We sell pool-care products under our own brand and want a corded robotic pool cleaner for private pools, made for us under contract.
Owners drop it in, switch it on at the poolside and expect a clean floor, walls and waterline.

1. Volume: 20,000 a year. The maker is an injection moulder with hand assembly benches. Its moulds take at most four side slides and one material per shot.
2. Pools: up to 12 x 6 m and 4 m deep, with tile, liner or concrete, and domed or stepped floors.
3. Power: our existing poolside supply, 25 V DC and at most 7.5 A. It has the only switch, and sends the chosen cleaning mode as a 125 kHz carrier on the two power cores. The cable is our stock floating one: 18 m long, 9 mm thick, 0.44 ohm out and back.
4. Travel: at least 8 m/min, forwards and backwards, steering itself.
5. Suction: at least 13 cubic metres an hour with a clean filter.
6. Filter: holds at least 3.5 litres of debris and stops grains of 0.1 mm. Leaves must not blind it early. The owner can see how full it is without opening anything, and empties it from above without tools or turning the machine over.
7. Size and mass: at most 480 x 450 x 260 mm and 8.5 kg, dry and without cable.
8. Lifting out: one handle takes 200 N with the body still flooded. The water must then run out by itself.
9. Environment: chlorinated and salt water, and sun on the poolside. Everything electrical is sealed to IP68 at 4 m.
10. Safety: a 12 mm test finger must not reach the pump's moving parts from outside.
11. Service: dealers change whatever wears against the pool with one screwdriver, without opening the sealed electrical part.

The designer's answer:

**What the cable and the wall allow**

The supply gives 25 V x 7.5 A = 187 W. At 7.3 A the cable loses 7.3 x 0.44 = 3.2 V, so I design for 21.8 V at the robot. Four metres of water is 0.4 bar. The 200 N lift is a 7.5 kg machine with about 13 kg of water in it.

Wheels or tracks? With axles 297 mm apart and 10 mm of clearance under the suction mouth, whose frame begins 52 mm behind the middle, a machine on four 65.5 mm radius wheels grounds on any crest tighter than (148.5² - 52²) / (2 x 10) - 65.5 = 900 mm radius. Stretching it to the 480 mm limit makes that worse. I choose two tracks 356 mm apart, which also steer by running at different speeds. They reach 3 mm beyond nose and tail, so they meet a wall first.

Something must press the machine onto the wall. Jets could drive it without traction motors, but at 16 cubic metres an hour through a 60 mm duct the thrust is 1,000 x 0.0044² / 0.00283 = 7 N. That can't both push and hold. So one vertical pump throws the water out of the top, and the tracks do the driving. Two foam floats of about 0.33 litre sit high and forward, and two steel plates lie on the floor. I estimate 0.45 kg of weight under water, still to be weighed.

**Water path and filter**

Water enters a 150 x 30 mm slot at about 1 m/s, with a rubber scraper trailing behind it. It rises into a filter under the lid. A filter reached from below would mean turning the machine over. A single fine mesh would blind with leaves, so I nest two polypropylene baskets: 180 micron mesh inside, 90 micron outside. The inner basket measures about 211 x 129 mm at half height and is 145 mm deep. Less its rounded corners and throat it holds 3.6 litres, and the domed top adds 0.5. A silicone flap keeps the dirt in. The lid and a pane in the filter's top are clear polycarbonate.

The pump sucks on the whole body, so any open seam passes the filter by. Chassis and shells meet at 0.4 mm, and webs tie the chassis's sides to its screw towers.

The impeller has a 64 mm lead and turns at 45.3 rev/s. Without slip it would move 2.9 m/s x 2,480 mm² = 26 cubic metres an hour. I expect 15 to 19 against the meshes. The motor's 0.32 N m at that speed is 91 W, and its 4.5 A limit brings in only 98 W. That leaves too little for losses, so real speed at full torque will be lower.

**Drives**

Each front wheel has a 50-tooth internal ring gear, driven by a 12-tooth pinion on a 24 V planetary gear motor. The wheel turns at 143 degrees a second and carries 40 belt teeth of 9.58 mm pitch: 143/360 x 383 = 152 mm/s.

The split brush needs about 100 rpm. Its own motor would add a fourth sealed shaft, and only 0.2 A is left. A second pinion in each ring gear turns the brush half on that side instead. Allowing 0.5 N m a half, this asks 0.5 x 4.17 = 2.1 N m of the wheel. Ten newtons of weight and cable drag per track adds 0.6. The drive is rated for 5 N m and limited to 5.6.

At the motor's 1.5 N m the tooth force is 1,500 / 12 = 125 N. On a 13 mm face of module 2 with a form factor near 0.28 that is 17 MPa, against a strength of about 130 for glass-filled PBT. Fatigue, wear and the 1.9 mm rim over the pinion's pockets must still be worked out. The ring gears are acetal.

The tracks are closed TPU loops. They are moulded 6 mm short in 977 mm, and stretching them over fixed axles tensions them, so there is no tensioner. A rib on each wheel runs between two rows of belt teeth and guides the track.

**One dry box**

Separate cans for three motors and a board would need sealed leads between them. One box needs one lid seal, three shafts and two plugs. It is glass-filled polypropylene. The cover is die-cast aluminium: it stays flat on its O-ring, and wells in it carry the gear motors' heat to the water. At 4 m the cover takes 0.04 N/mm² x 30,000 mm² = 1.2 kN inside its O-ring, which presses it onto the box.

The motors' own shafts are too short to reach the water. A 316 stainless shaft slides onto each motor's flat and takes only torque from it. Two 15 x 24 x 5 bearings carry it, and two lip seals with grease between them keep the water out. The tooth force, 138 N along the line of action, puts about 380 N on the outer bearing.

The control board limits the pump to 4.5 A and each track to 1.3 A; with the logic that is 7.3 A. A choke on its input lets it read the mode carrier.

**Making, cabling, assembly**

At 20,000 a year nearly everything is moulded: ASA outside for the sun, TPE for the brush rings. One material per shot rules out two-shot rollers, so the rings slide onto keyed cores. The shafts are turned; meshes and flaps are die-cut from sheet.

The supply cable enters the deck through a soft collar. A two-part clamp with three ribs that bite 0.6 mm takes the pull. A slack loop leads to an M12 plug, so the deck can be lifted far enough to unplug it. The ultrasonic wall sensor in the nose has an M8 plug.

The box is built and closed first, then gets impeller, floats and duct. It drops into the chassis and is screwed from below. Nose shell, rear shell and deck follow, then the running gear, and the brushes last.

For service, two screws free the brush support and one frees each roller, with the tracks still on. One screw frees a side cover, which then pulls off its clips; two wheel screws release wheels and track together. Clips alone would let any hand bare gears that bite with 125 N, so each cover has that screw.

**Check against the brief**

1. Volume and moulds: met on slides, with four at most. There are 101 screws; bench time isn't costed, and must be before 20,000 a year is sure.
2. Pool: from halfway along the long side the far corner is 8.5 m away, plus 4 m of depth, within 18 m of cable. Domes and steps are to be tested: between the axles only the belt carries the machine, and 2 mm up its edge rubs on the side cover. Rails to carry the belt there must be worked out first. The wall is to be tested too: 4.4 N of weight on 7 N of jet needs a friction coefficient of 0.63, and more once the body rises out of the water. So the waterline is missed: once (7 - 4.4) / 9.8 = 0.27 litre is out it reaches 1.0, which wet tile won't give, and I estimate that more than that lies ahead of the brush. Less steel and more foam amidships must be worked out, then tried at the waterline.
3. Supply: 7.3 A of 7.5, not yet shown to hold: the board's limits may err by only 0.2 / 7.1 = 2.8%, so their tolerances must be worked out. Reading the mode carrier beside the motors' noise is to be tested.
4. Travel: speed met, 9.1 m/min at 21.8 V. Steering itself depends on the controller's software and is to be tested.
5. Suction: to be tested, with the narrow grille and slots. The pump motor has no torque in reserve, so the impeller's torque and speed at 13 cubic metres an hour must be calculated beforehand.
6. Filter: volume met, 4.1 litres. The dirt shows through lid and pane, and the filter lifts out by hand. How soon leaves blind the coarse mesh is to be tested. The 90 micron mesh stops grains of 0.1 mm, but the 0.4 mm seams and the air holes in deck, lid and pane let some water round it, so what returns to the pool is to be tested. The pane's holes pass dirt itself, so stopping grains of 0.1 mm is missed. Mesh over them would trap air once wet: 90 micron pores hold back 4 x 0.072 / 0.00009 = 3,200 Pa. A small float valve for each hole, which lets air out and shuts on water, must be worked out, then tried with sand, and on a wall, where the float rises sideways.
7. Size and mass: met, about 428 x 400 x 230 mm and 7.5 kg.
8. Lifting: 200 N on the handle is to be tested. The handle is at the front, so the machine hangs tail down and drains through a flap at the rear.
9. Sealing: to be tested at 0.4 bar. Grit would wear seal lands of unhardened 316, so low-temperature carburising after grinding hardens them. A long run in gritty water must show that so thin a case lasts. Salt water stays open: stainless screws cut through the aluminium cover's paint, and it can corrode from there. Insulated fixings or another cover material must be chosen. Chlorine and sun call for a stabilised grade of polycarbonate and an ageing test.
10. Finger: met. With the lid open a bare bayonet would twist off by hand, and no switch stops the pump then, so a screw holds the grille. With a single ring between hub and rim its widest opening would be about 10.6 mm across, and a small child's finger would pass it, 40 mm above the blades. One more 1.6 mm ring on each side of that one cuts it to (10.6 - 1.6) / 2 = 4.5 mm. The slots under the impeller, within reach once the filter is out, are as narrow. Both cost some flow. I want a child's probe tried too, also from below those slots, where about 8 mm stays open; if it reaches the blades, the bars must come lower.
11. Service: met. Brushes, tracks and scraper come off with one size 2 cross driver and the sealed box shut. The 3.5 mm screws take that size, but ordinary M3 screws take size 1, so the rollers have M3 screws of the Japanese pattern, which take size 2 and have as small a head. The front deck screws are reached only with the brushes out.

**Before release**

The filter's float valves, the new balance of steel and foam, the belt's rails and the cover's protection from salt aren't yet in the model that follows, and all hold up its release.

design.py (build123d, millimetres) builds the pieces and their assembly, and ends with product, the parts list, where each made piece names the folder of its shop programs. Its other words: bodies: what moves as one, the first standing still; joins: how the copies of a body hold; joints: a tree, each at 0 in the pose drawn; stops: copies that meet at the end of a range; couples: gears, screws, belts and cables; rolls: how it runs on the floor; cables: drawn only; order: each copy with the way it comes from, and how far; show: about six seconds of the product at work; along: threaded on before the wire is fixed; limbs: a latch, tab or flap that bends as part of its piece; yearly: how many are made in a year; spec: the ratings, loads, sizes and flows of such a product; turn: leaves its place by turning; drives: what moves each axis. Part 1 of 4:

FILE: design.py
"""X across, y to the rear, z up; the origin is on the floor between the axles."""

import functools
import math

from build123d import *


WALL = 2.5
DRAFT = 1.0
LEAST_DRAFT = 0.6
SEAM_GAP = 0.4  # between chassis and shells: the pump sucks on the whole body, so every wider gap would pass the filter by
FAR = 260  # beyond every face of the robot

# Tracks
BELT_R = 59.5  # inner face, on the wheels' tips
BELT_T = 3
CLEAT_H = 3
CLEAT_ROWS = [(-0.3, 6, 0.3), (1.8, 3.2, 1), (CLEAT_H, 2, 3)]  # height, thickness, short of the belt's edges
BELT_TOOTH_H, BELT_TOOTH_ROOT, BELT_TOOTH_TIP = 3.2, 6, 4.6
WHEEL_TEETH, RUN_TEETH = 40, 31  # round a wheel, and from axle to axle
BELT_PITCH = 2 * math.pi * (BELT_R + BELT_T / 2) / WHEEL_TEETH
AXLE_Y = RUN_TEETH * BELT_PITCH / 2
AXLE_Z = BELT_R + BELT_T + CLEAT_H
BELT_STRETCH = 1.5  # the track is drawn as moulded, this much short at each end; stretching over the wheels tensions it
LOOP_Y = AXLE_Y - BELT_STRETCH
SIDE_X = 155.5  # the chassis's side face, from which the running gear is measured
TRACK_GAP, TRACK_W = 3, 39

# Wheels and open gears
MODULE, PRESSURE_ANGLE, BACKLASH = 2, 25, 0.35
RING_TEETH, PINION_TEETH = 50, 12
RING_RATIO = RING_TEETH / PINION_TEETH
RING_TIP_R, RING_ROOT_R = 48.3, 52.5
PINION_ORBIT = MODULE * (RING_TEETH - PINION_TEETH) / 2
GEAR_FROM, GEAR_W = 5.5, 13
WEB_FROM, WEB_TO, WHEEL_TO = 21.5, 24.2, 30
GUIDE_PLAY = 0.4  # the web runs out as a rib between the track's two rows of teeth, and guides it both ways
SPOKES, WEB_WINDOW_R, WEB_WINDOW_ANGLE = 4, (20, 49), 29
WHEEL_GROOVE = [(3.3, 0.5), (3.3, 0), (2.5, -4.8)]  # half width, depth
POST_D, POST_BORE, POST_H, POST_KEY = 20, 15.4, 24.5, 2.4
BUSHING_D, BUSHING_FLANGE_D, BUSHING_PLAY = 25.6, 32, 0.4
DISC_D, DISC_T = 35, 2.2
POST_RIBS, POST_RIB_T, POST_RIB_DEPTH, POST_RIB_TOP = (-7, 7), 1.4, 12.5, 80  # inside the wall, behind each post
SHAFT_D, SHAFT_END_D, SHAFT_SQUARE, SHAFT_END_L = 10, 8, 6, 9
HUB_DEPTH, HUB_WEB, HUB_PLAY = SHAFT_END_L, 2, 0.25

# Side covers: (radius, height over the chassis's side) from the skirt to the sunken panel
COVER_LINE = [(57.5, 34), (57.3, 41), (52, 45), (46.5, 44.6), (34, 36.6), (32, 36.4), (30, 34.5)]
COVER_WALL = 3
COVER_FLOOR = COVER_LINE[-1][1] - COVER_WALL
COVER_PEGS = [(y, z) for y in (-50, 50) for z in (-18, 18)]
PEG_D, PEG_L = 7, 10
CLIP_Y, CLIP_W, CLIP_T, CLIP_BARB, CLIP_RAMP = 80, 12, 3.2, 0.9, 55  # the ramp lets go at a pull of about 20 N a clip

# Brush
MOTOR_ANGLE, BRUSH_ANGLE = 26, 230  # of the two pinions, seen from the front axle
MOTOR_Y = -AXLE_Y + PINION_ORBIT * math.cos(math.radians(MOTOR_ANGLE))
MOTOR_Z = AXLE_Z + PINION_ORBIT * math.sin(math.radians(MOTOR_ANGLE))
BRUSH_Y = -AXLE_Y + PINION_ORBIT * math.cos(math.radians(BRUSH_ANGLE))
BRUSH_Z = AXLE_Z + PINION_ORBIT * math.sin(math.radians(BRUSH_ANGLE))
BRUSH_R, SLEEVE_R, FIN_ROWS = 37.4, 22.5, 16  # the soft fins sweep 1 below the cleats, and 1.3 once the wheels' play is taken up
BRUSH_REST = -3 * 360 / FIN_ROWS  # a roller comes to rest with two rows of fins on the floor
FIN_ROOT, FIN_TIP, FIN_GAP, FIN_CORNER = 2, 1.4, 6, 3
NARROW_RING, WIDE_RING, BRUSH_FROM = 23, 45, 3
BRUSH_TO = BRUSH_FROM + 2 * (NARROW_RING + WIDE_RING)
CORE_R, CORE_WALL, CORE_KEY, CORE_HUB_L = 19, 1.6, 3, 9.5
FORK_W, FORK_WALL, ROLLER_SCREW_Z = SHAFT_SQUARE + 0.15, 2.2, BRUSH_TO - 4.5  # a roller drops off its shaft when this screw is out
CORE_FLANGE_R, CORE_FLANGE_T = 20.8, 1.5  # on core and plug; the rings are shut in between them
PLUG_L, CENTRE_PIN_D, CENTRE_PIN_L, SUPPORT_T, SUPPORT_FOOT = 14, 6, 30, 4, 4
FLOOD_HOLES, FLOOD_HOLE_D, FLOOD_ORBIT = 4, 5, 10.4  # in the plug: they let the air out of the core
BRUSH_COLLAR_D, BRUSH_COLLAR_T = 13, 1.5  # on the shaft, behind its bearing
BRUSH_BEARING_D, BRUSH_BEARING_FROM = 15.5, BRUSH_TO + BRUSH_COLLAR_T + 0.3
BEARING_PAD_D, BEARING_PAD_H, BEARING_FLANGE_T = 20, 2.6, 1.8
BEARING_EAR, BEARING_EAR_ANGLE, BEARING_EAR_H = 18, 126, 3.6  # from the brush's axis to the bearing's screw
SUPPORT_SCREWS = [(-11, -121), (11, -121)]

# Chassis
FLOOR_Z, FLOOR_T = 14, 3
CHEEK_R, HEEL_Y, HEEL_ANGLE = 58.5, 164, 35
ARCH_R, ARCH_X, ARCH_RISE = BRUSH_R + 2.8, 140.3, 9
SNOUT_SLOT = 27.2
TOWER_BORE, TOWER_WALL, TOWER_DRAFT = 9.5, 2.3, 1.5
FRONT_TOWER, DECK_TOWER = (104, -159, 181.5), (136, -68, 172)
REAR_TOWERS = [(135, 25, 160), (135, 122, 160)]
TIE_T, TIE_TOP = 1.2, 115  # webs from the towers to the sides, which they hold out against the pump's suction
INLET_Y, INLET_W, INLET_L, THROAT_TOP = 80, 150, 30, 38
INLET_SCREWS = [(x, INLET_Y + y) for x in (-88, 88) for y in (-20, 20)]
FRAME_T, SCRAPER_Y, SCRAPER_L = 4, INLET_Y + 28, 156
PAD_Z = 24  # top of the floor's bosses, on which basket and motor box stand
RIB_T, FLOOR_RIBS, BASKET_PADS_X, BASKET_PADS_Y = 1.8, (-85, -32, 126), (-70, 0, 70), (48, 151)
DRAIN_Y, DRAIN_X, DRAIN_TOP, DRAIN_CHEEK_TOP = 185.5, 126, 92, 77
DRAIN_Z, DRAIN_WINDOW, DRAIN_WINDOWS = 56, (44, 22), (-78, -26, 26, 78)
GRID_FACE_Y, GRID_FOOT = 201.5, 35
DRAIN_SCREWS, DRAIN_SCREW_Z, DRAIN_BOSS_L = (-90, 0, 90), 83, 9
DRAIN_SLOTS, DRAIN_PITCH, DRAIN_SLOT_W, DRAIN_SLOT_H, DRAIN_FLAP_T = 12, 18.5, 11, 25, 1.5
DRAIN_FLAP, DRAIN_FLAP_HOLE = [(-108, -42, 3), (108, -42, 3), (108, 8, 3), (-108, 8, 3)], 7
WEIGHT_L, WEIGHT_W, WEIGHT_T, WEIGHT_HOLES, WEIGHT_HOLE_D = 110, 40, 4, 80, 4
WEIGHT_AT = (68, -58)

# Outer skin: rows of (z, points of the half outline), the first point at the open end. Both ends stay behind the tracks, which meet a wall first.
CROWN_ROWS = [
    (55, [(204, -215), (204, -165), (204, -125), (204, -65), (204, 0), (204, 60), (204, 132), (192, 196), (152, 206), (101, 209), (50, 210.3), (0, 210.6)]),
    (85, [(202, -215), (202, -165), (202, -125), (201, -65), (200, 0), (200, 60), (200, 130), (187, 190), (148, 202.5), (99, 207.5), (49, 209.5), (0, 210)]),
    (110, [(200, -215), (200, -165), (200, -125), (198, -65), (196, 0), (196, 60), (195, 128), (180, 177), (142, 196), (96, 205.5), (48, 208.5), (0, 209.2)]),
    (135, [(198, -215), (198, -165), (198, -125), (194, -65), (190, 0), (190, 60), (189, 127), (170, 164), (134, 190), (93, 202.5), (46, 207), (0, 207.8)]),
    (146, [(195, -215), (196, -165), (195, -125), (189, -65), (184, 0), (184, 60), (183, 126), (164, 161), (129, 187), (91, 200), (45, 205.7), (0, 206.7)]),
    (151, [(191, -215), (193, -165), (191, -125), (181, -65), (176, 0), (176, 60), (174, 125), (156, 159), (126, 185), (89, 199), (44, 205), (0, 206)]),
    (155, [(187, -215), (190, -165), (186, -125), (174, -65), (166, 0), (164, 60), (162, 125), (149, 158), (123, 184), (88, 198), (44, 204), (0, 205)]),
    (163, [(179, -215), (183, -165), (178, -125), (165, -65), (157, 0), (154, 60), (151, 124), (141, 157), (118, 181), (86, 195), (43, 202), (0, 203)]),
    (174, [(163, -215), (169, -165), (166, -125), (153, -65), (146, 0), (144, 60), (141, 122), (133, 154), (113, 176), (83, 190), (42, 197), (0, 198)]),
    (187, [(145, -215), (153, -165), (152, -125), (143, -65), (137, 0), (135, 60), (132, 118), (124, 148), (106, 169), (78, 182), (40, 188), (0, 189)]),
    (201, [(124, -215), (135, -165), (137, -125), (132, -65), (126, 0), (125, 58), (121, 112), (113, 139), (97, 158), (72, 169), (38, 174), (0, 175)]),
    (216, [(100, -215), (113, -165), (119, -125), (118, -65), (115, 0), (113, 55), (108, 103), (101, 127), (87, 143), (65, 153), (34, 157), (0, 158)]),
    (234, [(70, -215), (86, -165), (97, -125), (101, -65), (100, 0), (97, 52), (91, 92), (84, 111), (72, 124), (55, 133), (29, 137), (0, 138)]),
]
NOSE_ROWS = [
    (56, [(196, 60), (196, -10), (196, -70), (196, -125), (195, -171), (186, -204), (157, -208.5), (108, -210), (56, -210.6), (0, -210.8)]),
    (78, [(192, 60), (192, -10), (192, -70), (192, -125), (190, -168), (180, -198), (153, -205.5), (107, -208.5), (56, -210), (0, -210.4)]),
    (96, [(182, 60), (182, -10), (182, -70), (182, -123), (180, -163), (170, -190), (146, -199), (105, -205.5), (56, -209), (0, -210)]),
    (110, [(169, 60), (169, -10), (169, -70), (169, -120), (167, -157), (156, -181), (136, -192), (102, -201.5), (56, -207.7), (0, -209.7)]),
    (122, [(158, 60), (158, -10), (158, -70), (157, -117), (154, -151), (145, -172), (129, -186), (100, -197.5), (55, -206.4), (0, -209.4)]),
    (135, [(154, 60), (154, -10), (152, -70), (148, -115), (145, -146), (138, -166), (124, -181), (97, -194), (55, -205), (0, -209.1)]),
    (150, [(153, 60), (153, -10), (150, -70), (146, -114), (142, -144), (135, -164), (121, -179), (96, -192), (54, -204), (0, -208.8)]),
    (172, [(152.5, 60), (152.5, -10), (149.5, -70), (145.5, -114), (141.5, -144), (134.5, -163.5), (120.5, -178.5), (96, -191.5), (54, -203.5), (0, -208.5)]),
]
# The deck's wall: rings of (z at y = -200, fall in z for each mm of y, half outline)
PROW_RINGS = [
    (125, 0.245, [(158, 20), (153, -60), (147, -115), (143, -146), (136, -166), (122, -181), (97, -194), (54, -205), (0, -210)]),
    (164, 0.245, [(157, 20), (152, -60), (146, -115), (142, -145), (135, -165), (121, -180), (96, -193), (54, -204), (0, -209)]),
    (175, 0.29, [(156, 20), (150, -60), (144, -113), (140, -141), (133, -159), (119, -172), (94, -182), (53, -191), (0, -195)]),
    (240, 0, [(153, 20), (145, -60), (139, -108), (136, -128), (128, -141), (114, -152), (91, -161), (51, -170), (0, -173)]),
]
ROOF_LINE = [(-220, 231), (-170, 229), (-70, 225), (40, 219), (100, 213), (150, 205), (190, 195), (225, 184)]
ROOF_R = 870  # crown across the robot
CREASE_R = 2
SHELL_X = 156.8  # the shells end here, beside the tracks
DECK_SEAM = [(-230, 168), (-72, 131, 15), (-8, 157, 10), (48, 157)]  # between nose shell and deck, seen from the side
WING_SEAM = [(125, -11), (138, -11), (156, 0)]  # between deck and rear shell, seen from above
WING_EDGE = [(157.5, 24, 30), (166, 39, 20), (184, 56, 14), (200, 90)]
WING_Z = 135
LIP_Z, LIP_X = 83, 141.5
DRAIN_NOTCH = [(0, 72), (108, 72, 30), (128, AXLE_Z - 1), (130, 0)]
SENSOR_PANEL = [(0, 127), (43, 127, 9), (62, LIP_Z)]
SENSOR_DENT = [(0, 121), (41, 121, 7), (53, 92, 5), (0, 92)]
SENSOR_Z, SENSOR_FACE_D, SENSOR_BODY_D, SENSOR_Y = 107, 18, 21, -207
LUG_Z = 150.5  # where the nose shell holds on to the front towers
SENSOR_SCREW_X, SENSOR_LUG_Y = 28, SENSOR_Y + 15.5

# Handle deck
HANDLE_SLOT = [(0, -115), (71, -115, 22), (87, -140, 6), (52, -150, 200), (0, -151.5, 600)]
SLOT_EDGE_R = 2
HANDLE_Z = 208  # underside of the bar
MOUTH = [(0, 208.5, 600), (99, 201, 4), (90, 175, 14), (0, 175)]
LINER_ROWS = [(177.5, 72, -146, 6), (180, 80, -137, 12), (186, 85, -127, 17), (196, 89, -118.5, 21), (HANDLE_Z, 92, -115.5, 24)]  # z, half width, rear, corner
LINER_SCREWS = [(35, -106), (101, -134)]
GRIP_SCREW, GRIP_PLAN = (45, -163), [(98.5, -200), (98.5, -150), (96.5, -145), (96.5, -111, 24)]
COLLAR_AT, COLLAR_Z, COLLAR_D, COLLAR_STEM_D, CABLE_D = (77, -100), 223.5, 28, 17, 9
COLLAR_STEM_L, COLLAR_KEY = 10.5, 4
CLAMP_Z, CLAMP_L, CLAMP_GAP, CLAMP_WALL = COLLAR_Z - 2.5 - WALL, 27, 0.8, 2.4  # two halves that bear under the deck
CLAMP_RIBS, CLAMP_BITE, CLAMP_SCREW, CLAMP_SEAT = (-12, -18, -24), 0.6, (9.5, -18), 4
FLOATING_CABLE = [(406, -23, 315), (375, -33, 308), (327, -47, 309), (278, -62, 319), (233, -76, 334), (194, -87, 350),
                  (161, -95, 353), (138, -100, 342), (112, -102, 310), (88, -102, 259), (77, -100, 230)]
SLACK_LOOP = [(69, -99, 172), (49, -98, 164), (24, -97, 170), (0, -95, 179), (-24, -94, 188), (-49, -93, 193),
              (-69, -92, 185)]  # lets the deck be lifted far enough to reach the plug
VENT_D, VENT_Y, VENT_SLOT, VENT_SLOT_ANGLE = 3, (-171, -71), (93, -139), 35
SHELF_X, SHELF_Y, SHELF_Z = (62, 94), -15, 207

# Lid
LID_FRONT, LID_END, LID_GAP = -63.3, 196.4, 1.8
LID_RIM = [(LID_FRONT, 194, 12), (0, 183, 300), (60, 177, 300), (130, 175, 300), (FAR, 175)]  # seen from the side
LID_BAND = [(72, LID_FRONT - 5), (69.5, 40, 900), (57, 157, 4)]
LID_BAND_H, LID_VENT, LID_VENT_D, LID_DIMPLE_D, LID_DIMPLE_H = 0.6, (69, 40), 2.5, 12, 1.2
LID_LAP, LID_LAP_T, LAP_NOTCHES, LAP_NOTCH_W = 6, 1.6, (36, 74), 5  # the deck's lip under the lid's front edge
DECK_BEVEL = 1  # on the deck's edge, over which the lid swings
LID_DAM_Y, LID_DAM_W = 186.5, 144  # a rib that shuts the finger recess off from the inside
BAY_X, BAY_REAR, BAY_R = 128, 184, 62
HINGE_Y, HINGE_Z, HINGE_X, HINGE_PIN_D, HINGE_PIN_L = -81.5, 211.5, 107, 3, 14  # the open lid stands behind the cable
ARM_T, ARM_GAP, ARM_DEPTH, KNUCKLE_R, NECK_DROP = 2.8, 8, 11, 3.2, 22
KEEPER_SCREWS, KEEPER_Z, KEEPER_T = (-8, 8), HINGE_Z - HINGE_PIN_D / 2 - 0.1, 3.8
LID_RIBS, LID_CROSS_RIBS, LID_RIB_T, LID_RIB_L, LID_RIB_Z = (-10, 0, 9), (6, 14), 1.4, 20, 211  # beside and between the arms
LID_SWING = 98
LATCH = [(0, 194), (61, 194, 7), (61, 175, 12), (47, 151, 12), (0, 151)]
LATCH_T, HOOK_Z, HOOK_W, TONGUE_ROOT, LATCH_SWING = 2, 156, 24, 179, 5.5
CATCH_TIP, HOOK_BITE, HOOK_PLAY = 203.6, 1.8, 0.7  # the catch reaches out to the tongue, so a pull on the lid does not bend it open
RECESS_ROWS = [(131, 39, 197), (180, 67, 190.5)]  # z, half width, back wall

# Sealed motor unit
BOX_FLOOR, BOX_TOP, BOX_WALL, BOX_COVER_T = 37.4, 115, 3.6, 3
BOX_PLAN = [(117.8, -140.3, 5), (117.8, -80, 12), (34, 6, 12)]  # inside, at the top
BOX_CHAMFER = ARCH_R + FLOOR_T + 0.5  # from the brush's axis
FLANGE_W, FLANGE_T, FLANGE_LUG_D = 8.5, 4.4, 8.8
CORD_D, CORD_AT, GROOVE_W, GROOVE_H = 3, 4.4, 3.8, 2.35
FLANGE_RING_BORE = 212  # stretched 1 % onto the groove's inner wall, which is 674 long
FLANGE_SCREWS = [(0, -151.3), (42, -151.3), (84, -151.3), (124.8, -145), (128.8, -81), (104, -50), (75, -20.3), (45, 10.5), (0, 17)]
BOX_FEET = [(85, -105), (22, -12)]
BOX_RIB_T, BOX_RIB_Y, BOX_RIBS, COVER_RIBS = 2, -65, (-98, -45, 45, 98), (-103, -55, -33, 33, 55, 103)
MOTOR_FACE_X = 117
GEARBOX_D, GEARBOX_L, MOTOR_CAN_D, MOTOR_CAN_L, ENCODER_L = 36, 39.5, 35.8, 57, 14
PUMP_MOTOR_D, PUMP_MOTOR_L = 57, 68
PILOT_D, PILOT_H, MOTOR_PCD, MOTOR_THREAD_L, MOTOR_SHAFT_L, MOTOR_FLAT, MOTOR_FLAT_L = 22, 2.5, 28, 7, 20, 7, 15
SEAT_TOP, SEAT_D, SEAT_BORE = 15, 46.4, 38.2  # the collar for a seal housing; heights count from the motor's face
ORING_BORE, ORING_CORD, RABBET_D, RABBET_H = 38, 2, 41.2, 2.8
EAR_ORBIT, EAR_ANGLES, HOUSING_FLANGE_T, SNOUT_D = 26.3, (30, 150, 270), 3.5, 27
PILOT_PLAY, SPIGOT_FROM, HOUSING_FROM = 0.1, 10.5, 6.6
BEARING_BORE, BEARING_RING_D, BEARING_D, BEARING_W, BEARINGS_AT = 15, 17.9, 24, 5, (9.5, 23.5)  # ball bearings 6802
JOURNAL_D, BEARING_SEAT_D, SHAFT_COLLAR_D = BEARING_BORE + 0.01, BEARING_D + 0.01, 17  # m5 and H7
HOUSING_WEB, WEB_BORE = BEARINGS_AT[1] + BEARING_W, 21
SNAP_GROOVE_D, SNAP_GROOVE_W, SNAP_RING_W, SNAP_RING_T = 24.7, 1.1, 1.75, 1  # snap ring SB 24, which has no lugs
SEAL_D, SEAL_W, SEALS_AT, SEAL_LEAD_D = 22, 6, (30, 36.5), 8.4  # two lip seals 10 x 22 x 6, packed with grease between them
SEAL_SEAT_D, HOUSING_TO = SEAL_D - 0.08, SEALS_AT[1] + SEAL_W + 0.2
SOCKET_FROM, SOCKET_TO, SOCKET_PLAY, CHIP_ROOM = 8.5, 20.5, 0.2, 2.5  # slides onto the motor's flat, and passes only torque
CAST_PILOT, CAST_DRAFT = 3, 1.5  # for the 3.5 screws in the die-cast cover
WELL_X, WELL_L, WELL_W, WELL_WALL, SADDLE_R = 46, 42, 30, 2.5, 19.1  # flooded wells in the cover, which reach down to the gear motors
HEAT_PAD_L, HEAT_PAD_W, HEAT_PAD_T = 32, 20, 1.5
SHOULDER_Z = SIDE_X + GEAR_FROM - MOTOR_FACE_X
END_TAP_L, END_DRILL_L = 8, 11
BOARD_L, BOARD_W, BOARD_R, BOARD_T, BOARD_Y, BOARD_Z = 160, 52, 3, 1.6, -88, 50
BOARD_HOLES = [(x, y) for x in (-75, 0, 75) for y in (-21, 21)]
BOARD_SOCKETS = {"supply": (65, 16), "left motor": (-10, 5), "right motor": (-31, 5), "pump": (29, 20.5), "pump sensors": (-14, 19), "sonar": (-63, 17)}
SOCKET_H = 8
# Bulkhead connectors: coupling thread -> panel thread, its pitch, spanner, the plug's diameter and length
CONNECTORS = {12: (16, 1.5, 20, 15, 39), 8: (10, 0.75, 15, 10, 30)}
CONNECTOR_AT, SONAR_LEAD_D = {12: (-77, -91), 8: (-77, -62)}, 4
CONNECTOR_SEAL, CONNECTOR_FLANGE, CONNECTOR_NOSE, CONNECTOR_TAIL, CONNECTOR_NUT_T, PLUG_FROM = 1, 4.5, 14, 9, 3, 6
SEAL_SQUEEZE = 0.125  # on each face of a socket's flat seal
FLOAT_AT, FLOAT_H, FLOAT_PEG_X, FLOAT_PEG_D, FLOAT_PEG_L = (68, -131, 126), 45, 35, 5, 22
FLOAT_PLAN = [(-62, 19, 6), (-62, -58, 6), (20, -48, 6), (20, -17, 6), (62, -17, 6), (62, 19, 6)]  # reaches into the nose, which must be light to mount a wall

# Pump
PUMP_Y = -28
DUCT_BORE, DUCT_FROM, SHROUD_Z = 60, 158, 202.5
GUARD_FROM, GUARD_SLOTS, GUARD_SLOT_W = 137.5, 24, 4.5  # bars that keep fingers and leaves from the impeller; below them about 8 mm stays open, to be tried with a child's probe
SHROUD = [(0, -82), (14, -82, 6), (40, -60, 10), (92, -60, 4), (97, -46, 4), (116, -46, 6), (116, 21, 6), (0, 21)]
LEG_ORBIT, LEG_Z, LEG_ANGLES = 46, 134, (30, 150, 270)
BLADES, BLADE_LEAD, BLADE_SWEEP, BLADE_T, TIP_GAP, IMPELLER_HUB_D = 5, 64, 58, 2.2, 1, 21
OUTLET_D, GRILLE_TOP, GRILLE_SPOKES, GRILLE_RINGS, GRILLE_BAR = 66, 217, 10, (8.5, 13.75, 19, 25.1), 1.6
GRILLE_EAR_ORBIT, GRILLE_EAR_ANGLE = 42, -30  # its screw keeps the bayonet from being turned back by hand
BAYONET_ANGLES, BAYONET_W, BAYONET_T, BAYONET_TURN = (0, 180), 12, 2, 25
DETENT_ANGLES, DETENT_W, DETENT_H = (90, 270), 3, 0.5
SKIRT_Z = GRILLE_TOP + 0.5  # the lid's outlet reaches down to the grille

# Filter
BASKET_W, BASKET_L, BASKET_R, BASKET_Y, BASKET_TOP = 228, 146, 40, 101, 176
BASKET_WALL, BASKET_DRAFT, BASKET_NEST, BASKET_RIM, MESH_T = 2, 1.5, 4.5, 2.3, 0.3
MESH_FROM, MESH_TO, BASKET_BAR = 34, 166, 6
VALVE_Z, VALVE_W, VALVE_L, VALVE_PEGS, VALVE_HOLE_D, VALVE_FLAP_T = 56, 158, 47, (-55, 0, 55), 3.2, 2
STUD_D, STUD_PROUD, STUD_HEAD_D, STUD_HEAD_H = 3, 4.5, 5.1, 1.5  # heat-staked over the flap and the throat's seal
THROAT_SEAL, THROAT_SEAL_T, THROAT_SEAL_GRIP, THROAT_STUDS = (184, 61), 3, 1.6, (87, 18)
BEAD_H, BEAD_BITE = 3, 1  # on the outer basket's floor, under that seal
INNER_FLOOR = PAD_Z + BASKET_WALL + BEAD_H - BEAD_BITE + THROAT_SEAL_T
SKIRT_X = BASKET_W / 2 + BASKET_RIM + 0.25  # inside the top's skirt
CATCH_W, CATCH_Z, CATCH_BARB = 10, 164, 1.3
TAB_W, TAB_Z, TAB_LIP, TAB_SLIT, TAB_SWING = 28, 152, 6.5, 1.5, 6.5  # spring tabs on the top, pulled outward to lift it off
PANE_T, PANE_RIM_H, PANE_BARBS, PANE_BARB, PANE_BARB_W = 2.4, 4, (-60, 0, 60), 1, 12
PANE_VENT, PANE_VENT_D = (LID_VENT[0], 15), 4  # at the pane's high edge, under the lid's vents: they let the air out of the filter
FILTER_LIFT, TOP_LIFT = 190, 40
TOP_SHOULDER, TOP_FRONT_Z, TOP_TILT = 180, 205, 4.5
DOME = (112, 25.5, 160)  # half width, front, rear
BAIL_Y, BAIL_Z, BAIL_W, BAIL_H, BAIL_PIN_D, BAIL_PIN_L, BAIL_SWING = 70, 184, 7, 7.8, 4, 14, 155
BAIL_BORE = BAIL_PIN_D - 0.04  # the pin's ridges stand a further 0.12 proud

# Thread-forming screws: size -> pilot, clearance hole, boss, head diameter, head height
SCREWS = {2.9: (2.3, 3.3, 6.2, 5.5, 2.4), 3.5: (2.8, 3.9, 7.2, 6.6, 2.9), 4.2: (3.3, 4.6, 8.4, 8, 3.5)}
PILOT, CLEAR, BOSS = ({d: row[k] for d, row in SCREWS.items()} for k in range(3))
M3_CLEAR = 3.4


def lean(height, degrees=DRAFT):
    return abs(height) * math.tan(math.radians(degrees))


def polar(radius, degrees, about=(0, 0)):
    return about[0] + radius * math.cos(math.radians(degrees)), about[1] + radius * math.sin(math.radians(degrees))


def outline(corners, height=0, inset=0, plane=Plane.XY):
    """A face through corners (u, v) or (u, v, radius), drawn in by inset."""
    points = [Vector(c[0], c[1], height) for c in corners]
    turn = math.copysign(1, sum(a.X * b.Y - a.Y * b.X for a, b in zip(points, points[1:] + points[:1])))
    runs = []
    for k, corner in enumerate(corners):
        u, v = (points[k] - points[k - 1]).normalized(), (points[(k + 1) % len(points)] - points[k]).normalized()
        bend = math.atan2(u.cross(v).Z, u.dot(v))
        if abs(bend) < 1e-6:
            continue
        p = points[k] + Vector(-u.Y - v.Y, u.X + v.X) * (turn * inset / (1 + u.dot(v)))
        if len(corner) > 2:
            r = max(corner[2] - inset * math.copysign(1, bend * turn), 0.3)
            reach = r * math.tan(abs(bend) / 2)
            runs.append((p - u * reach, p + (v - u).normalized() * (r / math.cos(bend / 2) - r), p + v * reach))
        else:
            runs.append((p,))
    edges = []
    for run, after in zip(runs, runs[1:] + runs[:1]):
        edges += [Edge.make_three_point_arc(*run)] if len(run) == 3 else []
        edges += [Edge.make_line(run[-1], after[0])] if (run[-1] - after[0]).length > 1e-5 else []
    return plane * Face(Wire(edges))


def between(*faces):
    return Solid.make_loft([face.outer_wire() for face in faces], ruled=True)


def prism(corners, start, end, draft=0, inset=0, plane=Plane.XY):
    """The outline from one height to another, narrowing by the draft on its way."""
    face = outline(corners, start, inset, plane)
    if not draft:
        return Solid.extrude(face, plane.z_dir * (end - start))
    return between(face, outline(corners, end, inset + lean(end - start, draft), plane))


def peg(d, start, end, at=(0, 0), draft=0, plane=Plane.XY):
    """A round of diameter d at start, narrowing by the draft toward end."""
    base = Plane(plane.from_local_coords((at[0], at[1], start)), plane.x_dir, plane.z_dir * math.copysign(1, end - start))
    if not draft:
        return Solid.make_cylinder(d / 2, abs(end - start), base)
    return Solid.make_cone(d / 2, d / 2 - lean(end - start, draft), abs(end - start), base)


def box(x, y, z):
    return Solid.make_box(x[1] - x[0], y[1] - y[0], z[1] - z[0], Plane((x[0], y[0], z[0])))


def rect(width, length, at=(0, 0), radius=None):
    return [(at[0] + i * width / 2, at[1] + j * length / 2, *([radius] if radius else [])) for i, j in ((-1, -1), (1, -1), (1, 1), (-1, 1))]


def whole(half):
    """Corners of a symmetric outline from those of its +x half."""
    return [*half, *((-c[0], *c[1:]) for c in half[::-1] if c[0])]


def both(*shapes):
    return [*shapes, *(shape.mirror(Plane.YZ) for shape in shapes)]


def half_section(corners):
    return outline(corners, plane=Plane.XZ)


def squared(start, end, play=0.0, draft=0):
    """The shafts' 8 mm end, milled to a square; with play and draft, its seat."""
    return peg(SHAFT_END_D + play, start, end, draft=draft) & prism(rect(SHAFT_SQUARE + play, SHAFT_SQUARE + play), start, end, draft)


def pilot(screw, mouth, bottom, at=(0, 0), plane=Plane.XY):
    """The cored hole for a thread-forming screw."""
    return peg(PILOT[screw], mouth, bottom, at, LEAST_DRAFT, plane)


def gear_outline(teeth, root, tip, thickness, height):
    """Involute teeth of the given thickness on the pitch circle, one of them on +x."""
    pitch_r, involute = MODULE * teeth / 2, lambda a: math.tan(a) - a
    base = pitch_r * math.cos(math.radians(PRESSURE_ANGLE))
    half = lambda r: math.degrees(thickness / 2 / pitch_r + involute(math.radians(PRESSURE_ANGLE)) - involute(math.acos(min(base / r, 1))))
    low, edges = max(root, base), []
    for k in range(teeth):
        on = lambda r, side, tooth=k: (*polar(r, tooth * 360 / teeth + side * half(r)), height)
        for side in (-1, 1):
            edges.append(Edge.make_three_point_arc(on(low, side), on((low + tip) / 2, side), on(tip, side)))
            edges += [Edge.make_line(on(root, side), on(low, side))] if root < low else []
        edges += [Edge.make_line(on(tip, -1), on(tip, 1)), Edge.make_line(on(root, 1), on(root, -1, k + 1))]
    return Face(Wire.combine(edges)[0])


def gear(teeth, root, tip, thickness, start, end):
    """Teeth that thin by the draft toward end; those of ring and pinion lean alike, so their flanks stay parallel."""
    less = lean(end - start, LEAST_DRAFT)
    return between(gear_outline(teeth, root, tip, thickness, start), gear_outline(teeth, root - less, tip - less, thickness - 2.2 * less, end))


# ---------------------------------------------------------------- the skin, from which shells, deck and lid are cut


def evenly(rows, steps, count):
    """Rows at even steps, on curves that pass through the given ones and never overshoot them."""
    rates = [[(v - u) / h for u, v in zip(a, b)] for a, b, h in zip(rows, rows[1:], steps)]
    slopes = [rates[0], *([2 * p * q / (p + q) if p * q > 0 else 0 for p, q in zip(a, b)] for a, b in zip(rates, rates[1:])), rates[-1]]
    out = []
    for i in range(count):
        s, k = i * sum(steps) / (count - 1), 0
        while k < len(steps) - 1 and s > steps[k]:
            s, k = s - steps[k], k + 1
        t, h = s / steps[k], steps[k]
        out.append([(1 + 2 * t) * (1 - t) ** 2 * a + t * (1 - t) ** 2 * h * p + t * t * (3 - 2 * t) * b + t * t * (t - 1) * h * q
                    for a, b, p, q in zip(rows[k], rows[k + 1], slopes[k], slopes[k + 1])])
    return out


def run_of(points):
    spans = [math.dist(a, b) for a, b in zip(points, points[1:])]
    return [sum(spans[:k]) for k in range(len(points))]


def level(points, knots):
    return Wire([Edge.make_spline(points, parameters=knots), Edge.make_line(points[-1], points[0])])


def sculpted(rows, depth, levels):
    """A smooth body through level outlines, or the one that lies depth under its surface."""
    knots = run_of(whole(rows[len(rows) // 2][1]))
    fine = sorted(knots + [(a + b) / 2 for a, b in zip(knots, knots[1:])])
    curves = [Edge.make_spline([(x, y, z) for x, y in whole(half)], parameters=knots).geom_adaptor() for z, half in rows]
    steps = [sum(math.dist((*p, z0), (*q, z1)) for p, q in zip(a[3:], b[3:])) ** 0.7 for (z0, a), (z1, b) in zip(rows, rows[1:])]
    flat = evenly([[v for k in fine for v in curve.Value(k).Coord()] for curve in curves], steps, levels)
    net, wires = [[Vector(*row[i:i + 3]) for i in range(0, len(row), 3)] for row in flat], []
    for i, row in enumerate(net):
        points = []
        for j, p in enumerate(row):
            n = (row[min(j + 1, len(row) - 1)] - row[max(j - 1, 0)]).cross(net[min(i + 1, levels - 1)][j] - net[max(i - 1, 0)][j]).normalized()
            n *= math.copysign(1, n.X * p.X + n.Y * p.Y)
            points.append(p - (n if 0 < i < levels - 1 else Vector(n.X, n.Y) / (1 - n.Z ** 2)) * depth)
        wires.append(level(points, fine))
    return Solid.make_loft(wires)


@functools.cache
def crown(depth):
    """Shoulders, wings and rear face."""
    return sculpted(CROWN_ROWS, depth, 20)


@functools.cache
def nose(depth):
    """The nose, which flares out to the front wheels."""
    return sculpted(NOSE_ROWS, depth, 12)


@functools.cache
def sky(depth):
    """All that lies above the crowned roof."""
    spine, x, wires = Edge.make_spline([(0, y, z - depth) for y, z in ROOF_LINE]), 160, []
    for k in range(9):
        p = spine @ (k / 8)
        low = p.Z - x * x / 2 / ROOF_R
        sides = Wire.make_polygon([(x, p.Y, low), (x, p.Y, FAR), (-x, p.Y, FAR), (-x, p.Y, low)], close=False)
        wires.append(Wire([Edge.make_three_point_arc((-x, p.Y, low), p, (x, p.Y, low)), *sides.edges()]))
    return Solid.make_loft(wires)


@functools.cache
def upper(depth):
    return crown(depth).cut(sky(depth))


@functools.cache
def prow(depth):
    """The deck's wall, with the sloping band at its foot."""
    knots, wires = run_of(whole(PROW_RINGS[0][2])), []
    for z, fall, half in PROW_RINGS:
        ring, points = [Vector(p) for p in whole(half)], []
        for j, p in enumerate(ring):
            along = (ring[min(j + 1, len(ring) - 1)] - ring[max(j - 1, 0)]).normalized()
            p = p + Vector(along.Y, -along.X) * depth * 1.1
            points.append(Vector(p.X, p.Y, z - fall * (p.Y + 200)))
        wires.append(level(points, knots))
    return Solid.make_loft(wires, ruled=True)


def across(corners, inset=0, x=FAR):
    """A side view (y, z) carried through the robot's width."""
    return prism(corners, -x, x, inset=inset, plane=Plane.YZ)


def under_deck():
    return across([*DECK_SEAM, (DECK_SEAM[-1][0], 0), (DECK_SEAM[0][0], 0)])


def lid_room(ahead=0.0, lower=0.0):
    """All that lies above the lid's rim and behind its front edge."""
    (y, z, r), *rest = [(c[0], c[1] - lower, *c[2:]) for c in LID_RIM]
    slope = (z - rest[0][1]) / (rest[0][0] - y)
    return across([(y - ahead, FAR), (y - ahead, z + slope * ahead, r + ahead), *rest, (FAR, FAR)])


def bay():
    return prism(whole([(BAY_X, LID_FRONT - LID_GAP), (BAY_X, BAY_REAR, BAY_R)]), 165, FAR)


def under_wings():
    """The deck's seam, and behind the deck all up to the rear shell."""
    return under_deck().fuse(crown(WALL + SEAM_GAP) & box((-FAR, FAR), (0, DECK_SEAM[-1][0]), (LUG_Z, NOSE_ROWS[-1][0] - 2)))


def wing_seam(gap):
    return [(x, y + gap) for x, y in WING_SEAM]


# ---------------------------------------------------------------- running gear: z points outward from the chassis's side


def belt_place(run):
    """The place on the belt's inner face, run along its middle line from the centre of the top; its y points out of the loop."""
    middle = BELT_R + BELT_T / 2
    half_loop = 2 * LOOP_Y + math.pi * middle
    turned, run = divmod(run + LOOP_Y, half_loop)
    bend = math.degrees(max(run - 2 * LOOP_Y, 0) / middle)
    return Rot(0, 0, 180 * turned) * Pos(min(run - LOOP_Y, LOOP_Y), 0) * Rot(0, 0, -bend) * Pos(0, BELT_R)


def belt_places():
    count = WHEEL_TEETH + 2 * RUN_TEETH
    return [belt_place(k * (BELT_PITCH - 4 * BELT_STRETCH / count)) for k in range(count)]


def belt_tooth(start, end):
    return prism(whole([(BELT_TOOTH_ROOT / 2, 0.5), (BELT_TOOTH_ROOT / 2, 0), (BELT_TOOTH_TIP / 2, -BELT_TOOTH_H)]), start, end)


def make_track():
    cleat = between(*(outline(rect(thick, TRACK_W - 2 * short, (0, TRACK_GAP + TRACK_W / 2)), -BELT_T - high, plane=Plane.XZ) for high, thick, short in CLEAT_ROWS))
    teeth = [belt_tooth(WEB_TO + GUIDE_PLAY, WHEEL_TO - GUIDE_PLAY), belt_tooth(GEAR_FROM, WEB_FROM - GUIDE_PLAY)]
    with BuildPart() as track:
        with BuildSketch(Plane.XY.offset(TRACK_GAP)):
            SlotCenterToCenter(2 * LOOP_Y, 2 * (BELT_R + BELT_T))
            SlotCenterToCenter(2 * LOOP_Y, 2 * BELT_R, mode=Mode.SUBTRACT)
        extrude(amount=TRACK_W)
        add([place * cleat for place in belt_places()[::2]])
        add([place * teeth[k % 2] for k, place in enumerate(belt_places())])  # the two rows are staggered, so that the mould opens
    return track.part


def wheel(rim_line):
    """A crowned rim with two rows of grooves, on a four-spoked web and a hub"""
    start, bore = TRACK_GAP + 0.3, (BUSHING_D + BUSHING_PLAY) / 2
    rim = [(RING_ROOT_R + 0.4, start), (BELT_R - 0.2, start), (BELT_R, WEB_FROM), (BELT_R, WEB_TO), (BELT_R - 0.15, WHEEL_TO - 0.6), (BELT_R - 0.75, WHEEL_TO),
           (RING_ROOT_R + 0.3, WHEEL_TO), (RING_ROOT_R + 0.1, WEB_TO)]
    with BuildPart() as part:
        revolve(half_section([*rim, (bore - 0.25, WEB_TO), (bore, start + 0.5), (bore + 0.5, start), (bore + 2.3, start), (bore + 2.6, WEB_FROM), *rim_line]), Axis.Z)
        grooves = [Pos(0, BELT_R) * prism(whole(WHEEL_GROOVE), *ends, -LEAST_DRAFT) for ends in ((WEB_FROM, start - 1), (WEB_TO, WHEEL_TO + 1))]
        add([Rot(0, 0, (k + RUN_TEETH / 2) * 360 / WHEEL_TEETH) * groove for k in range(WHEEL_TEETH) for groove in grooves], mode=Mode.SUBTRACT)
        near, far = WEB_WINDOW_R
        window = [(near, 0, 7), (*polar(far, -WEB_WINDOW_ANGLE), 4), (far - 1, 0, 20), (*polar(far, WEB_WINDOW_ANGLE), 4)]
        with PolarLocations(0, SPOKES, 180 / SPOKES):
            add(prism(window, WEB_FROM - 1, WEB_TO + 1), mode=Mode.SUBTRACT)
    return part.part


def make_drive_wheel():
    spaces = gear(RING_TEETH, RING_TIP_R + 0.1, RING_ROOT_R, (math.pi * MODULE + BACKLASH) / 2, GEAR_FROM, WEB_FROM)
    with BuildPart() as part:
        add(wheel([(RING_TIP_R - 1, WEB_FROM), (RING_TIP_R - 1, GEAR_FROM), (RING_ROOT_R + 0.2, GEAR_FROM)]))
        add(spaces.cut(peg(2 * RING_TIP_R - 6, 0, WEB_TO)), mode=Mode.SUBTRACT)
    return part.part


def make_idler():
    return wheel([(RING_ROOT_R + 0.15, WEB_FROM)])


def post_keys(start, end, play=0.0):
    return prism(rect(POST_D + POST_KEY + play, POST_KEY + play), start, end, LEAST_DRAFT)


def make_wheel_bushing():
    bore, r, flange_r = POST_D / 2 + 0.1, BUSHING_D / 2, BUSHING_FLANGE_D / 2
    with BuildPart() as bushing:
        revolve(half_section([(bore + 0.5, 0), (flange_r, 0), (flange_r, TRACK_GAP), (r, TRACK_GAP), (r - 0.25, POST_H - 0.5),
                              (r - 0.75, POST_H), (bore - lean(POST_H, LEAST_DRAFT), POST_H), (bore, 0.5)]), Axis.Z)
        add(post_keys(0, POST_H, 0.3), mode=Mode.SUBTRACT)
    return bushing.part


def make_retaining_disc():
    spigot = POST_BORE / 2 - 0.2
    with BuildPart() as disc:
        revolve(half_section([(CLEAR[3.5] / 2, 0), (spigot - 1.7, 0), (spigot - 1.6, -2.5), (spigot - 0.4, -2.5), (spigot, -2), (spigot, 0), (DISC_D / 2, 0),
                              (DISC_D / 2, DISC_T - 0.6), (DISC_D / 2 - 0.6, DISC_T), (CLEAR[3.5] / 2, DISC_T)]), Axis.Z)
    return disc.part


def make_pinion():
    pitch_r = MODULE * PINION_TEETH / 2
    with BuildPart() as pinion:
        add(gear(PINION_TEETH, pitch_r - 1.25 * MODULE, pitch_r + MODULE, (math.pi * MODULE - BACKLASH) / 2, 0, GEAR_W))
        add([squared(0, HUB_DEPTH, HUB_PLAY, LEAST_DRAFT), peg(M3_CLEAR, 0, GEAR_W), peg(13, GEAR_W, HUB_DEPTH + HUB_WEB, draft=5)], mode=Mode.SUBTRACT)
        hub, webs = peg(12, 0, GEAR_W, draft=-LEAST_DRAFT), [Rot(0, 0, a) * prism(rect(20, 1.4), 0, GEAR_W, -LEAST_DRAFT) for a in (45, 135)]
        add(peg(15.2, 0, HUB_DEPTH - 0.5, draft=LEAST_DRAFT).cut(hub, *webs), mode=Mode.SUBTRACT)  # pockets keep the wall even
    return pinion.part


def cover_body(depth):
    """The side cover's outside, or what lies depth under it, carried down past its panel."""
    (rim, _), panel, low = COVER_LINE[0], COVER_LINE[-1][1], COVER_FLOOR - 2 - 2 * depth
    radii = (None, 4, 9, 6, 2, 1.5, 2)
    line = [(rim, low), *((*p, r) for p, r in zip(COVER_LINE[1:], radii[1:])), (-depth, panel), (-depth, low)]
    face = outline(line, inset=depth, plane=Plane.XZ)
    end = Pos(AXLE_Y, 0) * Rot(0, 0, -90) * Solid.revolve(face, 180, Axis.Z)
    run = Solid.extrude(Pos(-AXLE_Y, 0) * Rot(0, 0, 90) * face, (2 * AXLE_Y, 0, 0))
    return end.fuse(run, Rot(0, 0, 180) * run, Rot(0, 0, 180) * end).clean()


def under_skirt():
    """The room under the side cover's skirt, in which the wheels' rims and the track's teeth run."""
    (crest, _), foot = COVER_LINE[2], COVER_LINE[0][1]
    return box((-FAR, FAR), (-FAR, FAR), (-FAR, foot)).cut(prism(rect(2 * (AXLE_Y + crest), 2 * crest, radius=crest - 1), -FAR, foot))


def make_side_cover():
    hold = -(SIDE_X - chassis_inside(AXLE_Z))  # the chassis wall's inner face
    root, tip = CLIP_T / 2 - CLIP_BARB, CLIP_T / 2 + 0.1
    crest = hold - lean(tip - root, 90 - CLIP_RAMP)
    notch = [(root, hold), (root, 0.4), (CLIP_T, 1.5), (CLIP_T, hold - 6), (root - 0.8, hold - 6), (tip, crest - 0.6), (tip, crest)]
    with BuildPart() as cover:
        add(cover_body(0))
        add([cover_body(COVER_WALL), under_skirt()], mode=Mode.SUBTRACT)
        for at in COVER_PEGS:
            add(peg(PEG_D - 0.2, COVER_FLOOR, COVER_FLOOR - PEG_L, at, LEAST_DRAFT))
            add(peg(PEG_D - 3.2, COVER_FLOOR - PEG_L, COVER_FLOOR, at, LEAST_DRAFT), mode=Mode.SUBTRACT)
        for y in (-CLIP_Y, CLIP_Y):  # clips whose ramp snaps over the edge of a window
            add(prism(rect(CLIP_W + 0.7, CLIP_T + 0.7, (y, 0)), COVER_FLOOR, hold - 5, LEAST_DRAFT))
            add(prism(notch, y - CLIP_W, y + CLIP_W, plane=Plane.YZ), mode=Mode.SUBTRACT)
        add(peg(CLEAR[3.5], COVER_FLOOR, COVER_LINE[-1][1]), mode=Mode.SUBTRACT)  # for the screw that keeps hands from the gears
    return cover.part


# ---------------------------------------------------------------- brush: z points outward from the robot's middle


def keyed_round(start, end, play=0.0, draft=0):
    """The brush core's outside, or a seat on it."""
    return peg(2 * CORE_R + play, start, end, draft=draft).fuse(prism(rect(2 * CORE_R + 2.2 + play, CORE_KEY + play), start, end, draft))


def fin_span(length):
    """Where the fins of a ring begin and end; those of a narrow ring run on to the roller's end."""
    return FIN_GAP / 2 if length == WIDE_RING else 0.2, length - FIN_GAP / 2


def brush_ring(length):
    start, end = fin_span(length)
    middle = (start + end) / 2
    sections = []
    for z, short in ((start, FIN_CORNER), (start + 1, 1), (start + FIN_CORNER, 0), (middle, 0), (end - FIN_CORNER, 0), (end - 1, 1), (end, FIN_CORNER)):
        root, tip = SLEEVE_R - 1, BRUSH_R - short
        sections.append(outline([(root, FIN_ROOT / 2), (root, -FIN_ROOT / 2), (tip, -FIN_TIP / 2), (tip, FIN_TIP / 2)], z, lean(z - middle, LEAST_DRAFT)))
    fin = between(*sections)
    with BuildPart() as ring:
        add([peg(2 * SLEEVE_R, middle, z, draft=LEAST_DRAFT) for z in (0, length)])
        with PolarLocations(0, FIN_ROWS, 180 / FIN_ROWS):
            add(fin)
        add([keyed_round(middle, z, 0.2, -DRAFT * WIDE_RING / length) for z in (0, length)], mode=Mode.SUBTRACT)
    return ring.part

def make_narrow_brush_ring():
    with BuildPart() as ring:
        add(brush_ring(NARROW_RING))
        add(peg(2 * CORE_FLANGE_R + 0.4, 0, CORE_FLANGE_T + 0.1, draft=DRAFT), mode=Mode.SUBTRACT)
        add(prism(rect(FORK_W + 0.3, 2 * SLEEVE_R + 1), 0, CORE_HUB_L, LEAST_DRAFT), mode=Mode.SUBTRACT)  # shaft and driver pass here
    return ring.part


def make_wide_brush_ring():
    return brush_ring(WIDE_RING)


def fork_slots():
    """The slot in the brush core's end that takes the shaft's square from the side, and the one for the screw that holds it there."""
    section, face = rect(FORK_W, 2 * CORE_HUB_L, (0, BRUSH_TO)), SHAFT_SQUARE / 2
    return [prism(section, start, end, -LEAST_DRAFT, plane=Plane.XZ) for start, end in ((face, -SLEEVE_R), (face + FORK_WALL, SLEEVE_R))]


def make_brush_core():
    start, fork, end = BRUSH_FROM + CORE_FLANGE_T, BRUSH_TO - CORE_HUB_L - FORK_WALL, BRUSH_TO - WALL
    with BuildPart() as core:
        add([keyed_round(start, BRUSH_TO), peg(2 * CORE_FLANGE_R, BRUSH_TO - CORE_FLANGE_T, BRUSH_TO)])
        add(peg(2 * (CORE_R - CORE_WALL), start, end, draft=LEAST_DRAFT), mode=Mode.SUBTRACT)
        add(prism(rect(FORK_W + 2 * FORK_WALL + 0.4, 2 * (CORE_R - CORE_WALL)), end, fork, DRAFT))
        add([*fork_slots(), peg(M3_CLEAR, 0, SLEEVE_R, (0, ROLLER_SCREW_Z), plane=Plane.XZ)], mode=Mode.SUBTRACT)
    return core.part


def make_brush_plug():
    rim, bore, floor = CORE_R - CORE_WALL + 0.04, CENTRE_PIN_D / 2 + 0.12, CENTRE_PIN_L / 2 - BRUSH_FROM + 0.4
    mouth = bore + lean(floor, LEAST_DRAFT)
    with BuildPart() as plug:  # the blind bores of the two plugs shut the centre pin in
        revolve(half_section([(mouth, 0), (mouth + 0.5, -0.7), (bore + 2.4, -0.7), (bore + 3, 0), (CORE_FLANGE_R, 0), (CORE_FLANGE_R, CORE_FLANGE_T),
                              (rim, CORE_FLANGE_T), (rim - lean(PLUG_L - 2, LEAST_DRAFT), PLUG_L - 0.6), (rim - 0.7, PLUG_L), (rim - 1.8, PLUG_L), (rim - 2.1, 2),
                              (bore + 2.2, 2), (bore + 1.9, PLUG_L), (0, PLUG_L), (0, floor), (bore, floor)]), Axis.Z)
        with PolarLocations(FLOOD_ORBIT, FLOOD_HOLES):
            Cylinder(FLOOD_HOLE_D / 2, PLUG_L, mode=Mode.SUBTRACT)
    return plug.part


def make_brush_bearing():
    start, end, bore, r = BRUSH_BEARING_FROM, SIDE_X + GEAR_FROM - 0.4, SHAFT_D / 2 + 0.12, BRUSH_BEARING_D / 2 - 0.08
    pad, ear = SIDE_X + BEARING_PAD_H, (BEARING_EAR, 0)
    flange = pad + BEARING_FLANGE_T
    with BuildPart() as bearing:
        revolve(half_section([(bore + 0.2, start), (r - 0.7, start), (r - lean(pad - start, LEAST_DRAFT), start + 0.6), (r, pad), (BEARING_PAD_D / 2, pad),
                              (BEARING_PAD_D / 2, flange), (r, flange), (r - 0.2, end), (bore + 0.4, end), (bore, end - 0.4), (bore, pad)]), Axis.Z)
        add([box((r, BEARING_EAR), (-2.8, 2.8), (pad, flange)), peg(BOSS[2.9], pad, pad + BEARING_EAR_H, ear, DRAFT)])
        add(peg(CLEAR[2.9], pad, pad + BEARING_EAR_H, ear), mode=Mode.SUBTRACT)
    return bearing.part


def driven_end(shoulder):
    """The square end that takes a pinion or the impeller, and its M3 hole."""
    end, r = shoulder + SHAFT_END_L, SHAFT_END_D / 2
    chamfered = half_section([(0, shoulder), (r + 1, shoulder), (r + 1, end - 1.4), (r - 0.4, end), (0, end)])
    stub = squared(shoulder, end) & Solid.revolve(chamfered, 360, Axis.Z)
    hole = half_section([(0, end), (1.5, end), (1.5, end - END_TAP_L), (1.25, end - END_TAP_L), (1.25, end - END_DRILL_L), (0, end - END_DRILL_L - 0.75)])
    return stub, Solid.revolve(hole, 360, Axis.Z)


def make_brush_shaft():
    start, shoulder, r = BRUSH_TO - CORE_HUB_L + 0.5, SIDE_X + GEAR_FROM, SHAFT_END_D / 2
    stub, hole = driven_end(shoulder)
    with BuildPart() as shaft:
        revolve(half_section([(0, start), (r - 0.4, start), (r, start + 0.4), (r, BRUSH_TO), (0, BRUSH_TO)]), Axis.Z)
        add(squared(start, BRUSH_TO), mode=Mode.INTERSECT)
        add([peg(BRUSH_COLLAR_D, BRUSH_TO, BRUSH_TO + BRUSH_COLLAR_T), peg(SHAFT_D, BRUSH_TO, shoulder), stub])
        add([hole, peg(3, -r, r, (0, ROLLER_SCREW_Z), plane=Plane.XZ)], mode=Mode.SUBTRACT)  # both M3
    return shaft.part


def make_centre_support():
    (_, screw_y), low = SUPPORT_SCREWS[0], FLOOR_Z - SUPPORT_FOOT
    hub = (BRUSH_Y, BRUSH_Z)
    arm = [polar(8, 50, hub), polar(8, 230, hub), (BRUSH_Y + 28, low - 3, 10), (screw_y + 4, low - 3, 2), (screw_y + 4, FLOOR_Z), (BRUSH_Y + 36, FLOOR_Z, 4)]
    with BuildPart() as support:
        add([across(arm, x=SUPPORT_T / 2), peg(18, -SUPPORT_T / 2, SUPPORT_T / 2, hub, plane=Plane.YZ)])
        add(prism(rect(34, 14, (0, screw_y), 3), low, FLOOR_Z))
        add(peg(CENTRE_PIN_D - 0.1, -SUPPORT_T, SUPPORT_T, hub, plane=Plane.YZ), mode=Mode.SUBTRACT)
        add([peg(CLEAR[3.5], low, FLOOR_Z, at) for at in SUPPORT_SCREWS], mode=Mode.SUBTRACT)
    return support.part

# ---------------------------------------------------------------- chassis and what is screwed under it


def chassis_inside(z):
    return SIDE_X - 3.4 + lean(z - FLOOR_Z, 0.55)


def tub(depth):
    """The hull below the axles, with the heel that rises at its rear."""
    heel = HEEL_Y - depth * math.tan(math.radians(HEEL_ANGLE / 2))
    with BuildPart() as part:
        with BuildSketch(Plane.YZ):
            with Locations((0, AXLE_Z)):
                SlotCenterToCenter(2 * AXLE_Y, 2 * (CHEEK_R - depth))
            rise = AXLE_Z - FLOOR_Z - depth
            Polygon((-FAR, AXLE_Z), (-FAR, FLOOR_Z + depth), (heel, FLOOR_Z + depth), (heel + lean(rise, 90 - HEEL_ANGLE), AXLE_Z), align=None, mode=Mode.INTERSECT)
        extrude(amount=SIDE_X, both=True)
    return part.part


def arch(depth):
    """The tunnel in which the brush turns, grown by depth."""
    roof, r = 90 - ARCH_RISE, ARCH_R + depth
    corner = polar(r / math.cos(math.radians(roof - DRAFT) / 2), (roof + DRAFT) / 2, (BRUSH_Y, BRUSH_Z))
    side = [(*corner, r), (-FAR, corner[1] + lean(FAR + corner[0], ARCH_RISE)), (-FAR, -20), (corner[0] + lean(corner[1] + 20), -20)]
    return across(side) & prism(rect(2 * (ARCH_X + depth), 4 * FAR), 110, -20, -LEAST_DRAFT)


def side_plates():
    """The outline of the sides above the axles, carried across: they rise to the inner faces of nose shell and rear shell"""
    joint, side = DECK_SEAM[-1][0] + SEAM_GAP, Plane.YZ.offset(SIDE_X)
    front = outline([(-FAR, AXLE_Z), (joint + 2, AXLE_Z), (joint + 2, FAR), (-FAR, FAR)], plane=side) & nose(WALL + SEAM_GAP)
    rear = outline([(joint - 0.5, AXLE_Z), (FAR, AXLE_Z), (FAR, FAR), (joint - 0.5 + lean(FAR - AXLE_Z, LEAST_DRAFT), FAR)], plane=side) & crown(WALL + SEAM_GAP)
    return [Solid.extrude(half.faces()[0], (-2 * SIDE_X, 0, 0)) for half in (front, rear)]


def bearing_screw():
    return polar(BEARING_EAR, BEARING_EAR_ANGLE, (BRUSH_Y, BRUSH_Z))


def tower(x, y, top, depth):
    """A hollow post up which a screw is driven from below: its bore, grown by depth."""
    return peg(TOWER_BORE + 2 * depth, top - WALL * (1 - depth / TOWER_WALL), FLOOR_Z + (1 if depth else -20), (x, y), -TOWER_DRAFT)


def towers():
    return [(side * x, y, z) for x, y, z in (FRONT_TOWER, DECK_TOWER, *REAR_TOWERS) for side in (1, -1)]


def tie(x, y):
    start, end = x + TOWER_BORE / 2, chassis_inside(TIE_TOP) + 0.5
    return prism(rect(end - start, TIE_T, ((start + end) / 2, y)), TIE_TOP, FLOOR_Z + 1, -LEAST_DRAFT)


def box_feet():
    return [(side * x, y) for x, y in BOX_FEET for side in (1, -1)]


def weight_holes():
    return [(side * (WEIGHT_AT[0] + k * WEIGHT_HOLES / 2), WEIGHT_AT[1]) for side in (1, -1) for k in (1, -1)]


def inlet(start, end, grow=0.0):
    return prism(rect(INLET_W, INLET_L, (0, INLET_Y), 6), start, end, DRAFT, -grow)


def side_holes():
    """Holes through the chassis's +x side: the seat and the screw of the brush's bearing, and the side cover's clip windows."""
    low, high = AXLE_Z - CLIP_T / 2 - 1.3, AXLE_Z + CLIP_T / 2 - CLIP_BARB + 0.1
    windows = [prism(rect(CLIP_W + 1.5, high - low, (y, (low + high) / 2)), SIDE_X - 5, SIDE_X + 1, plane=Plane.YZ) for y in (-CLIP_Y, CLIP_Y)]
    pad = SIDE_X + BEARING_PAD_H
    return [peg(BRUSH_BEARING_D, pad, ARCH_X - 1, (BRUSH_Y, BRUSH_Z), LEAST_DRAFT, Plane.YZ), pilot(2.9, pad, SIDE_X - 4, bearing_screw(), Plane.YZ), *windows]


def drain_pocket():
    return prism([(DRAIN_X, DRAIN_Y), (DRAIN_X + lean(FAR - DRAIN_Y), FAR), (-DRAIN_X - lean(FAR - DRAIN_Y), FAR), (-DRAIN_X, DRAIN_Y)], -20, DRAIN_TOP + 1)


def drain_windows():
    return [prism(rect(*DRAIN_WINDOW, (x, DRAIN_Z), 4), -DRAIN_Y - 1, 5 - DRAIN_Y, DRAFT, plane=Plane.XZ) for x in DRAIN_WINDOWS]
